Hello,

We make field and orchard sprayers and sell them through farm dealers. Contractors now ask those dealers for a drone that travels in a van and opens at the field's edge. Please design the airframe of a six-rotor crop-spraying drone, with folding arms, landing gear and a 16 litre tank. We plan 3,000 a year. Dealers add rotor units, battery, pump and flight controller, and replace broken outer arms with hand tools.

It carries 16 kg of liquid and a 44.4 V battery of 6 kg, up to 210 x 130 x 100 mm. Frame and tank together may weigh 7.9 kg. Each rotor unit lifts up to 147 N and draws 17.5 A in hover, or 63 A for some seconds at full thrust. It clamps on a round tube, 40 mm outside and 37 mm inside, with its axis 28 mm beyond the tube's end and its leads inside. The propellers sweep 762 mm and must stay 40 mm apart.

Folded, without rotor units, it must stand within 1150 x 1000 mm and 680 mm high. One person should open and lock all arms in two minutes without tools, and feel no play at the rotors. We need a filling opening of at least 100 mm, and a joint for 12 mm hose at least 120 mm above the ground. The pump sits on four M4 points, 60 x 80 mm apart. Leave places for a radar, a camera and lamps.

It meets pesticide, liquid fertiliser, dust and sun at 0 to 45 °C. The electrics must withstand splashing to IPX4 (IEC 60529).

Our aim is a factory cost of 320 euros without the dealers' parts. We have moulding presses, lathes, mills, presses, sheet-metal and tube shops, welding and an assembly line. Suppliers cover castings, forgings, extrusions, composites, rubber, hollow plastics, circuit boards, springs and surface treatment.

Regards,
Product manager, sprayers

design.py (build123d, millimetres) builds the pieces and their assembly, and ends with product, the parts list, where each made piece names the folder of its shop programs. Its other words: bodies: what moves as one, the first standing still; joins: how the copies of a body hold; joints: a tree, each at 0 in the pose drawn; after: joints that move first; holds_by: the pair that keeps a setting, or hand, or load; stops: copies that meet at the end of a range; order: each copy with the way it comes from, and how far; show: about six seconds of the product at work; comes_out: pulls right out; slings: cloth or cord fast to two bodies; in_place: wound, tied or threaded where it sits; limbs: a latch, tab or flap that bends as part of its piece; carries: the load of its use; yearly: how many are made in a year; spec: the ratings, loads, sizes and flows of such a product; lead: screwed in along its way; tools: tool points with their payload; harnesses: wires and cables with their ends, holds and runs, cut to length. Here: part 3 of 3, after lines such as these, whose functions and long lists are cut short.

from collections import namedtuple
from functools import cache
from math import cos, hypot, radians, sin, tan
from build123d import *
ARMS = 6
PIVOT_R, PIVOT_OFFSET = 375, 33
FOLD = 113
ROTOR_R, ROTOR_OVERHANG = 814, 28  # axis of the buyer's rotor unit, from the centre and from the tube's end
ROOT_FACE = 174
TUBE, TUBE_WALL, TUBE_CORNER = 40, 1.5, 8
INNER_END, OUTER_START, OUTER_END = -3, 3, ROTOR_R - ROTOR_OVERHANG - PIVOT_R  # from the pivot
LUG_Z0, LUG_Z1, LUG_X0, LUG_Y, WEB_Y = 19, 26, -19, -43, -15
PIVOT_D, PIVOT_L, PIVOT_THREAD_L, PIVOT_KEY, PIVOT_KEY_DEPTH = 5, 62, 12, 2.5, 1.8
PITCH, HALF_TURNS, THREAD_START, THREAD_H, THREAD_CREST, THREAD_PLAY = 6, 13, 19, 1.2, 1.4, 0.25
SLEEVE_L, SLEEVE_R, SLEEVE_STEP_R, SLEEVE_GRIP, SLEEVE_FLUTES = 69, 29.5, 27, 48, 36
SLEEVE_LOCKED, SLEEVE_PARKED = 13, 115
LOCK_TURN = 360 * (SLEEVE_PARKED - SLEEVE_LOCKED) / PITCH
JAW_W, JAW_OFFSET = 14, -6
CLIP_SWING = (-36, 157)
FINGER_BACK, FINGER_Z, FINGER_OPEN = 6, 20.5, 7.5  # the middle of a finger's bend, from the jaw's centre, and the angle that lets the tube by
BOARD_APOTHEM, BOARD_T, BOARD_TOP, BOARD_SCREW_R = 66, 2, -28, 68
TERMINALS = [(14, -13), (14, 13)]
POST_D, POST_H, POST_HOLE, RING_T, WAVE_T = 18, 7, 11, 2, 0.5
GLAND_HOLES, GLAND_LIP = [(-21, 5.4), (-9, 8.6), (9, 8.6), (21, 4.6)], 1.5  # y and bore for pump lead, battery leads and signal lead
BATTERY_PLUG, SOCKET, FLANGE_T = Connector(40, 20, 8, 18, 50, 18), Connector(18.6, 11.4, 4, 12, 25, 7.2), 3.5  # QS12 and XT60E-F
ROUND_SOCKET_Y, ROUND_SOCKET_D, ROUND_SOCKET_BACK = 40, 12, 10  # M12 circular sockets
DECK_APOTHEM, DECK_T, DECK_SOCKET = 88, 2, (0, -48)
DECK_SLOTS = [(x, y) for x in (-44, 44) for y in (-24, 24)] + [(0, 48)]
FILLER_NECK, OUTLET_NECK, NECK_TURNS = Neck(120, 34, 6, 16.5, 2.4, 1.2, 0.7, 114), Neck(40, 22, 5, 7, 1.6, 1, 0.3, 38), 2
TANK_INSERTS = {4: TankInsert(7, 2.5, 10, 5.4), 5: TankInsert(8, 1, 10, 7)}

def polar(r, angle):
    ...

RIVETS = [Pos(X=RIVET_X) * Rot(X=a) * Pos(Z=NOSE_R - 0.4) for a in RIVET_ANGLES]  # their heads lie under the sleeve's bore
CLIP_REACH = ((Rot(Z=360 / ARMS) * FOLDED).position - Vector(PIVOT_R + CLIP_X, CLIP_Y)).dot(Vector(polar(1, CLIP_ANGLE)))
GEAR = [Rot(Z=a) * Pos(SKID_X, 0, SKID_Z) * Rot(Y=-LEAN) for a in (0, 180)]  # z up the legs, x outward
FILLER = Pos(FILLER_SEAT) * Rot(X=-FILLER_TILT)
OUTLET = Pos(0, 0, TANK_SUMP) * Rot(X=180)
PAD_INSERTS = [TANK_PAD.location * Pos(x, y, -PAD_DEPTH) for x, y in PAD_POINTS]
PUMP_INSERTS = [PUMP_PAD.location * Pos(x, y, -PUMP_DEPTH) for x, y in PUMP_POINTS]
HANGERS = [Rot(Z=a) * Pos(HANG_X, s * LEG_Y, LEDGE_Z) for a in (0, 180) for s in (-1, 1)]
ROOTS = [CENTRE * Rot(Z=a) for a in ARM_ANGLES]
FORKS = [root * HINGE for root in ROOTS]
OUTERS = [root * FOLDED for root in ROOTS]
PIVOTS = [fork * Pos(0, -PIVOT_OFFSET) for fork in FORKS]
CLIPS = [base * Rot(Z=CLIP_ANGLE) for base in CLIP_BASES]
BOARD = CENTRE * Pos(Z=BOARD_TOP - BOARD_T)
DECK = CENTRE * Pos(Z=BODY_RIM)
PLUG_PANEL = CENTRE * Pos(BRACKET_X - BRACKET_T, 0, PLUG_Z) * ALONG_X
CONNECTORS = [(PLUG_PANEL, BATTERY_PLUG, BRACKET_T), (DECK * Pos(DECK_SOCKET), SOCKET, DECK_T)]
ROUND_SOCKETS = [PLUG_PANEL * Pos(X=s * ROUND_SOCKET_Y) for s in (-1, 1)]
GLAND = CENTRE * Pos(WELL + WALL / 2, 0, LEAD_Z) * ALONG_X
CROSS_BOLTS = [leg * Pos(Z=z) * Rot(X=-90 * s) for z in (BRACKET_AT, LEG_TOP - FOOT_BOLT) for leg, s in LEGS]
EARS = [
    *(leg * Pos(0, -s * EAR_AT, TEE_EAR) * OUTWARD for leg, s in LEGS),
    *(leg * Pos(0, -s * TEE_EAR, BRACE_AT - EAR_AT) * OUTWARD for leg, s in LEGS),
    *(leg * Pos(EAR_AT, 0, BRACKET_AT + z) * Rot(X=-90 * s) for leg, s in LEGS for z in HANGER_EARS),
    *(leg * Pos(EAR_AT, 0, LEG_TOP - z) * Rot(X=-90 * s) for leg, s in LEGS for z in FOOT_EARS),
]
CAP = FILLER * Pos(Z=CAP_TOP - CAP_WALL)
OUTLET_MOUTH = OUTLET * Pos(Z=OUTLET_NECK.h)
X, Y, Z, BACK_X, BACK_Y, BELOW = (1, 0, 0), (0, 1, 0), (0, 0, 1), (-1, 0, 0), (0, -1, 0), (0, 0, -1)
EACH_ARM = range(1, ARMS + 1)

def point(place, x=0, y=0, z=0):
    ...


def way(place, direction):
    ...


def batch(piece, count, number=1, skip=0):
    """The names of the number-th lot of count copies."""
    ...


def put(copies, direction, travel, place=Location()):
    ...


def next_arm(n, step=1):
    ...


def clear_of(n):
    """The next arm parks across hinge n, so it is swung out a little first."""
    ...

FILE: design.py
def made(name, material, finish, **more):
    return {name: {"folder": name.lower().replace(" ", "_"), "material": material, "finish": finish, **more}}


def bought(size, *names, **more):
    return {name: {"bought": size, **more} for name in names}


def thread(male, d, pitch, start, end):
    return {"male": male, "d": d, "pitch": pitch, "from": list(start), "to": list(end)}


def flange_threads(size):
    return [thread(False, 3, 0.5, (s * size.screws / 2, 0, 0), (s * size.screws / 2, 0, -FLANGE_T)) for s in (1, -1)]


def insert_threads(d, pitch):
    size = TANK_INSERTS[d]
    ends = (0, 0, 0), (0, 0, -size.length)
    return [thread(True, size.d, -size.pitch, *ends), thread(False, d, pitch, *ends)]


def clamp_steps(first, count):
    return [put(batch(piece, count, skip=first), direction, 20, EARS[first]) for piece, direction in (("Clamp screw", Z), ("Clamp nut", BELOW))]


def collar_steps(k):
    """The cross bolt and the two clamp screws of a tank bracket (1 to 4) or a leg socket (5 to 8)."""
    return [put(f"Cross bolt-{k}", Z, 40, CROSS_BOLTS[k - 1]), put(f"Cross nut-{k}", BELOW, 10, CROSS_BOLTS[k - 1]), *clamp_steps(6 + 2 * k, 2)]


def gear_steps(n):
    side, (a, b) = GEAR[n - 1], (2 * n - 1, 2 * n)
    sockets = [step for k in (a, b) for step in (put(f"Leg socket-{k}", BELOW, 40), put(batch("Socket screw", 4, k), BELOW, 20), put(batch("Socket nut", 4, k), Z, 70))]
    brace = [{"put": [f"Leg brace-{n}"]}, put(f"Tee-{4 + a}", BACK_Y, 40, side), put(f"Tee-{4 + b}", Y, 40, side), *clamp_steps(3 + a, 2)]
    ladder = [
        {"put": [f"Skid-{n}"]}, put(f"Tee-{a}", BACK_Y, 220, side), put(f"Tee-{b}", Y, 220, side),
        put(batch("Tee bolt", 2, n), X, 40, side), put(batch("Tee nut", 2, n), BACK_X, 10, side),
        put(f"Skid cushion-{a}", BACK_Y, 50, side), put(f"Skid cushion-{b}", Y, 50, side),
        put(batch("Leg", 2, n), Z, 40, side), *clamp_steps(a - 1, 2),
        {"group": f"brace {n}", "steps": brace}, put(f"@brace {n}", Z, 420, side),
        put(batch("Tee bolt", 2, n, 4), X, 40, side), put(batch("Tee nut", 2, n, 4), BACK_X, 10, side),
        put(batch("Tank bracket", 2, n), Z, 240, side), *collar_steps(a), *collar_steps(b),
    ]
    return [*sockets, {"group": f"gear {n}", "steps": ladder}, put(f"@gear {n}", BELOW, 80, side), *collar_steps(4 + a), *collar_steps(4 + b)]


def inner_arm_steps(n):
    root = ROOTS[n - 1]
    steps = [
        {"put": [f"Hinge fork-{n}"]}, put(f"Pivot bush-{2 * n - 1}", Z, 12), put(f"Pivot bush-{2 * n}", BELOW, 12),
        put(batch("Fork insert", 2, n), Y, 10, root), put(f"Inner tube-{n}", BACK_X, 80, root),
        *(put(batch("Fork screw", 2, 4 * n - 3 + k), direction, 10, root) for k, direction in enumerate((Z, BACK_Y, BELOW, Y))),
        put(f"Fork plug-{2 * n - 1}", Z, 10), put(f"Fork plug-{2 * n}", BELOW, 10), put(f"Tube bung-{n}", X, 90, root),
        put(f"Clip base-{n}", Y, 10, root), put(batch("Base screw", 2, n), Y, 12, root), put(f"Root collar-{n}", BACK_X, 100, root),
    ]
    return [{"group": f"inner arm {n}", "steps": steps}, put(f"@inner arm {n}", X, 100, root),
            put(batch("Root washer", 2, n), BELOW, 40), put(batch("Root screw", 2, n), BELOW, 40),
            put(f"Root clamp-{n}", Z, 30), put(batch("Saddle washer", 4, n), Z, 10), put(batch("Saddle screw", 4, n), Z, 40)]


def outer_arm_steps(n):
    arm = OUTERS[n - 1]
    steps = [{"put": [f"Hinge knuckle-{n}"]}, put(f"Outer tube-{n}", X, 70, arm),
             *(put(copy, Z, 12, arm * at) for copy, at in zip(batch("Tube rivet", 2, n), RIVETS)),
             {"group": f"sleeve {n}", "steps": [{"put": [f"Lock sleeve-{n}"]}, put(f"Sleeve ring-{n}", X, 10, arm)]}, put(f"@sleeve {n}", X, 310, arm)]
    return [{"group": f"outer arm {n}", "steps": steps}, put(f"@outer arm {n}", polar(1, 60), 30, arm),
            put(f"Pivot screw-{n}", Z, 70), put(f"Pivot nut-{n}", BELOW, 15)]


def clip_steps(n):
    """The clip is snapped on the neighbour's tube and slid along it into its base."""
    clip = CLIPS[n - 1]
    return [put(f"Clip washer-{n}", Z, 20), {"put": [f"Parking clip-{n}"], "path": [way(clip, (0, 40, 0)), way(clip, (-45, 0, 0))]},
            put(f"Clip screw-{n}", Z, 55), put(f"Clip nut-{n}", BELOW, 10)]


NYLON, ALUMINIUM = "PA6-GF30", "aluminium 6061-T6"
BLACK, ANODISED, RUBBER = "#1e1e20 plastic", "black anodised", "black rubber"
STEEL, BLACK_STEEL = "stainless steel", "blackened stainless steel"


def in_gland(k):
    return {"by": "Lead gland-1", "at": point(GLAND, GLAND_HOLES[k][0]), "along": X, "after": "Lead gland-1"}


def battery_lead(name, net, colour, k):
    """From terminal post k through the gland to one pole of the battery plug, whose hood and glued shrink sleeves cover the joint."""
    return {
        "name": name, "after": "@plugs",
        "ends": {"post": {"on": f"Terminal post-{k}", "by": "ring M8", "at": point(BOARD, *TERMINALS[k - 1], -POST_H), "out": X, "row": BELOW},
                 "plug": {"on": "Battery plug-1", "by": "solder", "at": point(PLUG_PANEL, (k - 1.5) * BATTERY_PLUG.poles, 0, -BATTERY_PLUG.back), "out": BACK_X}},
        "holds": {"gland": in_gland(k)},
        "runs": [["post", 47, "gland", 59, "plug"]],
        "wires": [[net, "post.1", "plug.1", f"25 mm2 {colour} silicone", ARMS * HOVER_AMPS + PUMP_AMPS + CONTROLLER_AMPS]],
    }


def potted_end(copy, k):
    return {"on": copy, "by": "lead", "at": point(ROUND_SOCKETS[k], z=-ROUND_SOCKET_BACK), "out": BACK_X, "row": Y}


# Supply: one rail, VBAT, 44.4 V from the buyer's 12S battery: 114 A in a laden hover, and for some seconds at full thrust 63 A a rotor,
# 387 A in all, which warms the leads and the board's copper by 1.5 K a second. Pulling the anti-spark plug cuts everything.
# As on any multirotor the rotors' supply has no fuse, whose blowing would drop the aircraft; their controllers limit the current.
#   rotor units 1 to 6   XT90 sockets J3 to J8 (45 A, 90 A for a minute), throttle on J12 to J17; their own leads run through the hollow arms
#   pump                 fuse F1 T8A, pump lead, Pump socket-1; its own speed controller runs it only on the PWM signal
#   flight controller    fuse F2 T4A, controller supply, Power socket-1 in the deck; its signals come down the throttle lead,
#   pump's PWM, flow meter, radar's serial line and their 5 V    throttle lead, J11 to J18, signal lead, Signal socket-1
# The plug bracket, its three connectors, their leads and the gland are one loom, made and tested on the bench.
VOLTS, HOVER_AMPS, PUMP_AMPS, CONTROLLER_AMPS, THRUST = 44.4, 17.5, 6, 3, 147
THROTTLES, SPRAY_SIGNALS = [f"M{n}" for n in EACH_ARM], ["GND", "SENSOR_5V", "PWM", "FLOW", "RADAR_TX", "RADAR_RX"]
HARNESSES = [
    battery_lead("Battery plus", "VBAT", "red", 1),
    battery_lead("Battery minus", "GND", "black", 2),
    {"name": "Pump lead", "after": "@plugs",
     "ends": {"board": {"board": "Power board-1", "ref": "J9", "keyed": "the only XT30 beneath the board"}, "socket": potted_end("Pump socket-1", 0)},
     "holds": {"gland": in_gland(0)},
     "runs": [["board", 59, "gland", 72, "socket"]],
     "cables": [{"kind": "2x1.0 silicone cable", "d": 5.8, "from": "board", "to": "socket",
                 "cores": [["GND", "1", "2", "black", PUMP_AMPS], ["PUMP", "2", "1", "red", PUMP_AMPS]]}]},
    {"name": "Signal lead", "after": "@plugs",
     "ends": {"board": {"board": "Power board-1", "ref": "J18"}, "socket": potted_end("Signal socket-1", 1)},
     "holds": {"gland": in_gland(3)},
     "runs": [["board", 71, "gland", 72, "socket"]],
     "cables": [{"kind": "6x0.14 screened cable", "d": 4.9, "from": "board", "to": "socket",
                 "cores": [[net, str(pin), str(pin), colour, 0.3] for pin, (net, colour)
                           in enumerate(zip(SPRAY_SIGNALS, ("white", "brown", "green", "yellow", "grey", "pink")), 1)]}]},
    {"name": "Controller supply", "after": "@board",
     "ends": {"board": {"board": "Power board-1", "ref": "J10"},
              "socket": {"on": "Power socket-1", "by": "solder", "at": point(CONNECTORS[1][0], z=-SOCKET.back), "out": BELOW, "row": X, "pitch": SOCKET.poles}},
     "runs": [["board", 95, "socket"]],
     "wires": [["GND", "board.1", "socket.1", "AWG18 black silicone", CONTROLLER_AMPS], ["AUX", "board.2", "socket.2", "AWG18 red silicone", CONTROLLER_AMPS]]},
    {"name": "Throttle lead", "after": "@board",
     "ends": {"board": {"board": "Power board-1", "ref": "J11"},
              "controller": {"on": "Controller deck-1", "by": "Dupont 2x6", "at": point(DECK, 0, -24, DECK_T + 2.8), "out": Y, "row": X}},
     "holds": {"tape": {"by": "tape", "on": "Controller deck-1", "at": point(DECK, 0, 20, DECK_T + 3.2), "along": BACK_Y, "after": "@deck"}},
     "runs": [{"via": ["board", 105, point(DECK, *DECK_SLOTS[-1]), "tape", 31, "controller"], "cover": "braid"}],
     "wires": [[net, f"board.{pin}", f"controller.{pin}", f"AWG26 {'black' if net == 'GND' else 'white'}", 0.3]
               for pin, net in enumerate(THROTTLES + SPRAY_SIGNALS, 1)]},
]

product = {
    "name": "Ring-folding hexacopter spraying airframe, 16 litres",
    "yearly": 3000,
    "pieces": {
        **made("Body", NYLON, "#2c2e30 plastic"),
        **made("Canopy", "ASA", "#ee0a12 plastic"),
        **made("Canopy seal", "foam", RUBBER),
        **made("Camera panel", "ASA", BLACK),
        **made("Controller deck", "phenolic laminate", BLACK),
        **made("Power board", "FR4", "green"),
        **made("Board cover", NYLON, BLACK),
        **made("Cover seal", "foam", RUBBER),
        **made("Lead gland", "rubber EPDM", RUBBER),
        **made("Plug bracket", NYLON, BLACK),
        **made("Root clamp", NYLON, BLACK),
        **made("Tube bung", "foam", RUBBER),
        **made("Inner tube", ALUMINIUM, ANODISED),
        **made("Root collar", "rubber EPDM", RUBBER),
        **made("Hinge fork", NYLON, BLACK),
        **made("Fork plug", "rubber EPDM", RUBBER),
        **made("Pivot bush", "brass C360", "brass"),
        **made("Pivot screw", "stainless steel 304", STEEL, threads=[thread(True, PIVOT_D, 0.8, (0, 0, PIVOT_THREAD_L - PIVOT_L), (0, 0, -PIVOT_L))]),
        **made("Hinge knuckle", NYLON, BLACK),
        **made("Lock sleeve", NYLON, BLACK),
        **made("Clip base", NYLON, BLACK),
        **made("Parking clip", NYLON, BLACK),
        **made("Leg socket", NYLON, BLACK),
        **made("Leg", ALUMINIUM, ANODISED),
        **made("Skid", ALUMINIUM, ANODISED),
        **made("Leg brace", ALUMINIUM, ANODISED),
        **made("Tee", NYLON, BLACK),
        **made("Skid cushion", "rubber EPDM", RUBBER),
        **made("Tank bracket", NYLON, BLACK),
        **made("Tank", "HDPE", "#a4a4a8 plastic"),
        **made("Filler neck", "HDPE", "#a4a4a8 plastic"),
        **made("Outlet neck", "HDPE", "#a4a4a8 plastic"),
        **made("Battery plate", "aluminium 5052-H32", ANODISED),
        **made("Filler cap", "PP", BLACK),
        **made("Filler gasket", "foam", RUBBER),
        **made("Vent knob", "PP", BLACK),
        **made("Cap tether", "PP", BLACK, flexible=True),
        **made("Neck band", "PP", BLACK, flexible=True),
        **made("Outlet cap", "PP", BLACK),
        **made("Outlet gasket", "silicone", "white rubber"),
        # Machine screws that have neither a nylon-insert nut nor a wave washer are set with medium thread locker
        **bought("ISO7380 M3x8", "Fork screw", finish=BLACK_STEEL),
        **bought("ISO7380 M3x6", "Connector screw", finish=STEEL),
        **bought("ISO7380 M3x8", "Canopy screw", "Deck screw", "Cover screw", "Bracket screw", "Base screw", finish=STEEL),
        **bought("ISO7380 M3x10", "Panel screw", finish=STEEL),
        **bought("ISO7380 M3x16", "Clamp screw", finish=STEEL),
        **bought("ISO7380 M3x25", "Band screw", finish=STEEL),
        **bought("ISO7380 M3x35", "Tee bolt", "Cross bolt", finish=STEEL),
        **bought("ISO7380 M4x14", "Socket screw", finish=STEEL),
        **bought("ISO4762 M4x10", "Root screw", finish=STEEL),
        **bought("ISO4762 M4x30", "Saddle screw", finish=STEEL),
        **bought("ISO4762 M4x50", "Clip screw", finish=STEEL),
        **bought("ISO7380 M5x8", "Plate screw", finish=STEEL),
        **bought("ISO7380 M8x10", "Terminal screw", finish=STEEL),
        **bought("ISO4762 M6x45", "Tank bolt", finish=STEEL),
        **bought("TAPPING 2.9x9.5", "Board screw"),
        **bought("ISO10511 M3", "Panel nut", "Tee nut", "Cross nut", "Clamp nut", "Band nut", finish=STEEL),
        **bought("ISO10511 M4", "Clip nut", "Socket nut", finish=STEEL),
        **bought("ISO7040 M5", "Pivot nut", finish=STEEL),
        **bought("ISO7040 M6", "Tank nut", finish=STEEL),
        **bought("ISO7089 M4", "Root washer", "Saddle washer", finish=STEEL),
        **bought("large washer 22 x 6.6 x 2, ISO 7094", "Tank washer", material="stainless steel 304", finish=STEEL, grams=5.5),
        **bought("plain spacer 8 x 6.2 x 24", "Tank spacer", material="stainless steel 304", finish=STEEL, grams=4),
        **bought("sealed countersunk blind rivet 4 x 10", "Tube rivet", material="stainless steel 304", finish=BLACK_STEEL, grams=1, set=True),
        **bought("ORING 40x1.5", "Sleeve ring", material="rubber EPDM", finish=RUBBER),
        **bought("DIN137 M8", "Terminal washer", finish=STEEL),
        **bought("ORING 14x2", "Vent ring", material="rubber FKM", finish=RUBBER),
        **bought("INSERT M3x6", "Body insert", "Canopy insert", "Fork insert"),
        **bought("INSERT M4x12", "Root insert"),
        **bought("self-tapping threaded insert for plastics, M4, 7 x 10", "Pad insert", material="brass", finish="brass", grams=1.6,
                 threads=insert_threads(4, 0.7)),
        **bought("self-tapping threaded insert for plastics, M5, 8 x 10", "Plate insert", material="brass", finish="brass", grams=2.2,
                 threads=insert_threads(5, 0.8)),
        **bought("roll-wrapped carbon fibre tube 40 x 37, 3K twill, cut to 408", "Outer tube", material="carbon fibre", finish="#242426 plastic", grams=115),
        **bought("hook-and-loop battery strap 25 x 750", "Battery strap", material="fabric", finish="black fabric", grams=14),
        **bought("M8 solder nut for circuit boards, 250 A, 500 A for 10 s", "Terminal post", material="brass", finish="brass", grams=13,
                 threads=[thread(False, 8, 1.25, (0, 0, -POST_H), (0, 0, BOARD_T))]),
        **bought("QS12 anti-spark battery connector for 25 mm2, hooded, in a panel holder, 500 V 250 A, 500 A for 10 s", "Battery plug",
                 material="PA6", finish=BLACK, grams=50, threads=flange_threads(BATTERY_PLUG)),
        **bought("XT60E-F flanged socket, 500 V 30 A", "Power socket", material="PA6", finish=BLACK, grams=6, threads=flange_threads(SOCKET)),
        **bought("M12 panel socket, 2 poles, 63 V 12 A, IP67, with a potted lead", "Pump socket", material="PA6", finish=BLACK, grams=7,
                 threads=[thread(True, ROUND_SOCKET_D, 1, (0, 0, 0), (0, 0, 12))]),
        **bought("M12 panel socket, 6 poles, 30 V 2 A, IP67, with a potted lead", "Signal socket", material="PA6", finish=BLACK, grams=7,
                 threads=[thread(True, ROUND_SOCKET_D, 1, (0, 0, 0), (0, 0, 12))]),
        **bought("panel nut M12 x 1", "Connector nut", material="brass", finish="nickel", grams=1.7,
                 threads=[thread(False, ROUND_SOCKET_D, 1, (0, 0, 0), (0, 0, 2.5))]),
        **bought("rubber washer 9 x 4.3 x 2", "Clip washer", material="rubber EPDM", finish=RUBBER, grams=0.1),

        **bought("duckbill check valve, 11.2 mm flange, opens at 5 mbar", "Vent valve", material="silicone", finish="white rubber", grams=0.4),
        **bought("thimble strainer 24 mm, stainless mesh", "Strainer", material="stainless steel 316", finish="stainless steel", grams=4),
    },
    "bodies": {
        "frame": ["Body-1"],
        **{f"arm {n}": [f"Hinge knuckle-{n}", f"Outer tube-{n}", *batch("Tube rivet", 2, n)] for n in EACH_ARM},
        **{f"sleeve {n}": [f"Lock sleeve-{n}", f"Sleeve ring-{n}"] for n in EACH_ARM},
        **{f"clip {n}": [f"Parking clip-{n}", f"Clip screw-{n}", f"Clip nut-{n}"] for n in EACH_ARM},
        "cap": ["Filler cap-1", "Filler gasket-1", "Vent knob-1", "Vent ring-1", "Vent valve-1"],
        "outlet": ["Outlet cap-1"],
    },
    "joins": [
        # Knurled and set hot, as are the inserts of canopy and forks
        *([copy, "Body-1", "press"] for copy in batch("Body insert", 13) + batch("Root insert", 4 * ARMS)),
        *([copy, "Canopy-1", "press"] for copy in batch("Canopy insert", 6)),
        *([copy, f"Hinge fork-{n}", "press"] for n in EACH_ARM for piece in ("Pivot bush", "Fork insert", "Fork plug") for copy in batch(piece, 2, n)),
        *([f"{piece}-{n}", f"Inner tube-{n}", "press"] for n in EACH_ARM for piece in ("Root collar", "Tube bung")),
        *([copy, f"Outer tube-{n}", "stake"] for n in EACH_ARM for copy in batch("Tube rivet", 2, n)),
        *([f"Outer tube-{n}", f"Hinge knuckle-{n}", "glue"] for n in EACH_ARM),  # toughened epoxy, on a primed seat
        *([f"{piece}-{k}", f"Leg-{k}", "clamp"] for k in range(1, 5) for piece in ("Leg socket", "Tee", "Tank bracket")),
        *([f"Tee-{4 + k}", f"Leg brace-{(k + 1) // 2}", "clamp"] for k in range(1, 5)),
        *([f"Skid cushion-{k}", f"Skid-{(k + 1) // 2}", "press"] for k in range(1, 5)),
        *([copy, "Battery plate-1", "tie"] for copy in batch("Battery strap", 2)),
        ["Filler neck-1", "Tank-1", "weld"],
        ["Outlet neck-1", "Tank-1", "weld"],
        ["Neck band-1", "Filler neck-1", "clamp"],
        *([copy, "Power board-1", "solder"] for copy in batch("Terminal post", 2)),
        ["Vent knob-1", "Filler cap-1", "snap"],
        ["Vent valve-1", "Vent knob-1", "press"],
        ["Filler gasket-1", "Filler cap-1", "press"],
        ["Canopy seal-1", "Body-1", "glue"],  # both foams are self-adhesive
        ["Cover seal-1", "Board cover-1", "glue"],
    ],
    "joints": [
        *({"name": f"fold {n}", "type": "hinge", "on": "frame", "moves": f"arm {n}", "at": point(PIVOTS[n - 1]), "axis": Z, "range": [0, FOLD],
           "after": {**clear_of(n), **{f"{which} finger {next_arm(n, -1)}": FINGER_OPEN for which in ("upper", "lower")}},
           "holds_by": [f"Parking clip-{next_arm(n, -1)}", f"Outer tube-{n}"]} for n in EACH_ARM),
        *({"name": f"lock {n}", "type": "screw", "on": f"arm {n}", "moves": f"sleeve {n}", "at": point(OUTERS[n - 1], SLEEVE_PARKED + SLEEVE_L - 3),
           "axis": way(OUTERS[n - 1], BACK_X), "pitch": PITCH, "range": [0, LOCK_TURN], "comes_out": True,
           "after": {**clear_of(n), f"fold {n}": FOLD}, "holds_by": [f"Sleeve ring-{n}", f"Outer tube-{n}"]} for n in EACH_ARM),
        *({"name": f"stow {n}", "type": "hinge", "on": "frame", "moves": f"clip {n}", "at": point(CLIPS[n - 1]), "axis": Z, "range": CLIP_SWING,
           "after": clear_of(n), "holds_by": [f"Clip washer-{n}", f"Parking clip-{n}"]} for n in EACH_ARM),
        # The caps' ranges run on past their threads, for lifting them off
        {"name": "filler", "type": "screw", "on": "frame", "moves": "cap", "at": point(CAP, z=-14), "axis": way(CAP, Z), "pitch": FILLER_NECK.pitch,
         "range": [0, 1440], "comes_out": True},
        {"name": "drain", "type": "screw", "on": "frame", "moves": "outlet", "at": point(OUTLET, z=OUTLET_NECK.start + 1), "axis": BELOW, "pitch": OUTLET_NECK.pitch,
         "range": [0, 1440], "comes_out": True},
    ],
    "stops": [
        *({"joint": f"fold {n}", "at": FOLD, "between": [f"Hinge knuckle-{n}", f"Hinge fork-{n}"]} for n in EACH_ARM),
        *({"joint": f"fold {n}", "at": 0, "between": [f"Outer tube-{n}", f"Parking clip-{next_arm(n, -1)}"]} for n in EACH_ARM),
        *({"joint": f"lock {n}", "at": LOCK_TURN, "between": [f"Lock sleeve-{n}", f"Hinge knuckle-{n}"]} for n in EACH_ARM),
    ],
    "limbs": [
        {"name": f"{which} finger {n}", "of": f"Parking clip-{n}", "at": point(CLIPS[n - 1], CLIP_REACH - FINGER_BACK, JAW_OFFSET, s * FINGER_Z),
         "box": [[CLIP_REACH - FINGER_BACK, JAW_OFFSET - JAW_W, min(s * 13, s * 32)], [CLIP_REACH + 25, JAW_OFFSET + JAW_W, max(s * 13, s * 32)]],
         "axis": way(CLIPS[n - 1], (0, -s, 0)), "range": [0, FINGER_OPEN]}
        for n in EACH_ARM for which, s in (("upper", 1), ("lower", -1))
    ],
    "slings": [["Cap tether-1", "frame", "cap"]],
    "harnesses": HARNESSES,
    "order": [
        {"put": ["Body-1"]},
        put(batch("Body insert", 4), Z, 20),
        put(batch("Body insert", 9, skip=4), BELOW, 20),
        put(batch("Root insert", 4 * ARMS), Z, 40),
        *gear_steps(1),
        *gear_steps(2),
        *(step for n in EACH_ARM for step in inner_arm_steps(n)),
        {"group": "board", "steps": [{"put": ["Power board-1"]}, put(batch("Terminal post", 2), BELOW, 10)]},
        put("@board", BELOW, 50),
        put(batch("Board screw", 6), BELOW, 30),
        {"group": "plugs", "steps": [{"put": ["Plug bracket-1"]}, put(["Battery plug-1", "Pump socket-1", "Signal socket-1"], BACK_X, 35),
                                     put(batch("Connector screw", 2) + batch("Connector nut", 2), X, 15)]},
        put("@plugs", BELOW, 20),
        put(batch("Bracket screw", 2), BELOW, 30),
        put("Lead gland-1", BELOW, 15),
        put(batch("Terminal washer", 2), BELOW, 10),
        put(batch("Terminal screw", 2), BELOW, 15),
        {"group": "cover", "steps": [{"put": ["Board cover-1"]}, put("Cover seal-1", Z, 10)]},
        put("@cover", BELOW, 30),
        put(batch("Cover screw", 7), BELOW, 15),
        *(step for n in EACH_ARM for step in outer_arm_steps(n)),
        *(step for n in EACH_ARM for step in clip_steps(n)),
        put("Camera panel-1", Y, 20),
        put(batch("Panel screw", 2), Y, 25),
        put(batch("Panel nut", 2), BACK_Y, 10),
        {"group": "deck", "steps": [{"put": ["Controller deck-1"]}, put("Power socket-1", BELOW, 20), put(batch("Connector screw", 2, 2), Z, 20)]},
        put("@deck", Z, 40),
        put(batch("Deck screw", 4), Z, 15),
        put("Canopy seal-1", Z, 25),
        {"group": "canopy", "steps": [{"put": ["Canopy-1"]}, put(batch("Canopy insert", 6), BELOW, 20)]},
        put("@canopy", Z, 50),
        put(batch("Canopy screw", 6), BELOW, 80),
        {"group": "tank", "steps": [
            {"put": ["Tank-1"]},
            put(batch("Pad insert", 6), Z, 20, PAD_INSERTS[0]),
            put(batch("Pad insert", 4, skip=6), Z, 20, PUMP_INSERTS[0]),
            put(batch("Plate insert", 6), Z, 30),
            put(batch("Plate insert", 2, skip=6), Z, 30, FILLER),
            put("Filler neck-1", Z, 20, FILLER),
            put("Outlet neck-1", BELOW, 10),
            put("Battery plate-1", Z, 30),
            put(batch("Plate screw", 2), Z, 20),
            {"put": batch("Battery strap", 2), "in_place": "threaded"},
            put(batch("Tank washer", 4), Z, 20),
            put("Strainer-1", BELOW, 20),
            put("Outlet gasket-1", BELOW, 10),
            {**put("Outlet cap-1", BELOW, 25), "lead": OUTLET_NECK.pitch, "at": point(OUTLET)},
            put("Neck band-1", Z, 35, CAP),
            {"group": "cap", "steps": [{"put": ["Filler cap-1"]}, put("Filler gasket-1", BELOW, 25, CAP)]},
            {**put("@cap", Z, 30, CAP), "lead": FILLER_NECK.pitch, "at": point(CAP)},
            put("Cap tether-1", Y, 90, CAP),
            put("Band screw-1", X, 30),
            put("Band nut-1", BACK_X, 12),
            put("Vent ring-1", Z, 8, CAP),
            {"group": "vent", "steps": [{"put": ["Vent knob-1"]}, put("Vent valve-1", BELOW, 15, CAP)]},
            put("@vent", Z, 15, CAP),
        ]},
        {"put": ["@tank"], "path": [(0, 0, -90), (0, 420, 0)]},
        *({"put": [copy], "path": [(0, 0, 26), way(place, (0, -30 * s, 0)), way(place, (90, 0, 0))]}
          for copy, place, s in zip(batch("Tank nut", 4), HANGERS, (-1, 1, -1, 1))),
        put(batch("Tank spacer", 4), BELOW, 30),
        put(batch("Tank washer", 4, 2), BELOW, 20),
        put(batch("Tank bolt", 4), BELOW, 50),
    ],
    "show": [
        {"move": {f"{which} finger {n}": FINGER_OPEN for n in EACH_ARM for which in ("upper", "lower")}, "seconds": 0.2},
        {"move": {f"fold {n}": FOLD for n in EACH_ARM}, "seconds": 2.2},
        {"move": {**{f"lock {n}": LOCK_TURN for n in EACH_ARM},
                  **{f"{which} finger {n}": 0 for n in EACH_ARM for which in ("upper", "lower")}}, "seconds": 1.6},
        {"move": {**{f"stow {n}": CLIP_SWING[1] for n in EACH_ARM}, "filler": 1440}, "seconds": 1.2},
        {"move": {"filler": 0}, "seconds": 0.8},
    ],
    # No drives: every joint of the frame is set by hand, and the rotor units are the buyer's
    "tools": [{"on": "Tank-1", "at": [0, 0, 290], "payload_kg": 16}],
    # 16 kg of liquid, a 6 kg battery and six rotor units
    "carries": [{"on": ["Tank-1"], "newtons": 160}, {"on": ["Battery plate-1"], "newtons": 60}, {"on": batch("Outer tube", ARMS), "newtons": 70}],
    "spec": {
        "grams": 8800,
        "volts": VOLTS,
        "loads": [{"on": "Outer tube-1", "newtons": THRUST, "way": Z, "at": point(OUTERS[0], OUTER_END, 0, -TUBE / 2)},
                  {"on": "Hinge fork-1", "newtons": round(THRUST * (ROTOR_R - ROOT_FACE) / (PIVOT_R - ROOT_FACE)), "way": Z,
                   "at": point(FORKS[0], z=-LUG_Z1)}],
        # The outlet has no valve: the buyer's pump closes the line
        "flows": [{"of": "water", "bar": 0.03, "in": point(FILLER, z=FILLER_NECK.h - 4), "out": point(OUTLET_MOUTH, z=21), "bore": 8}],
    },
}
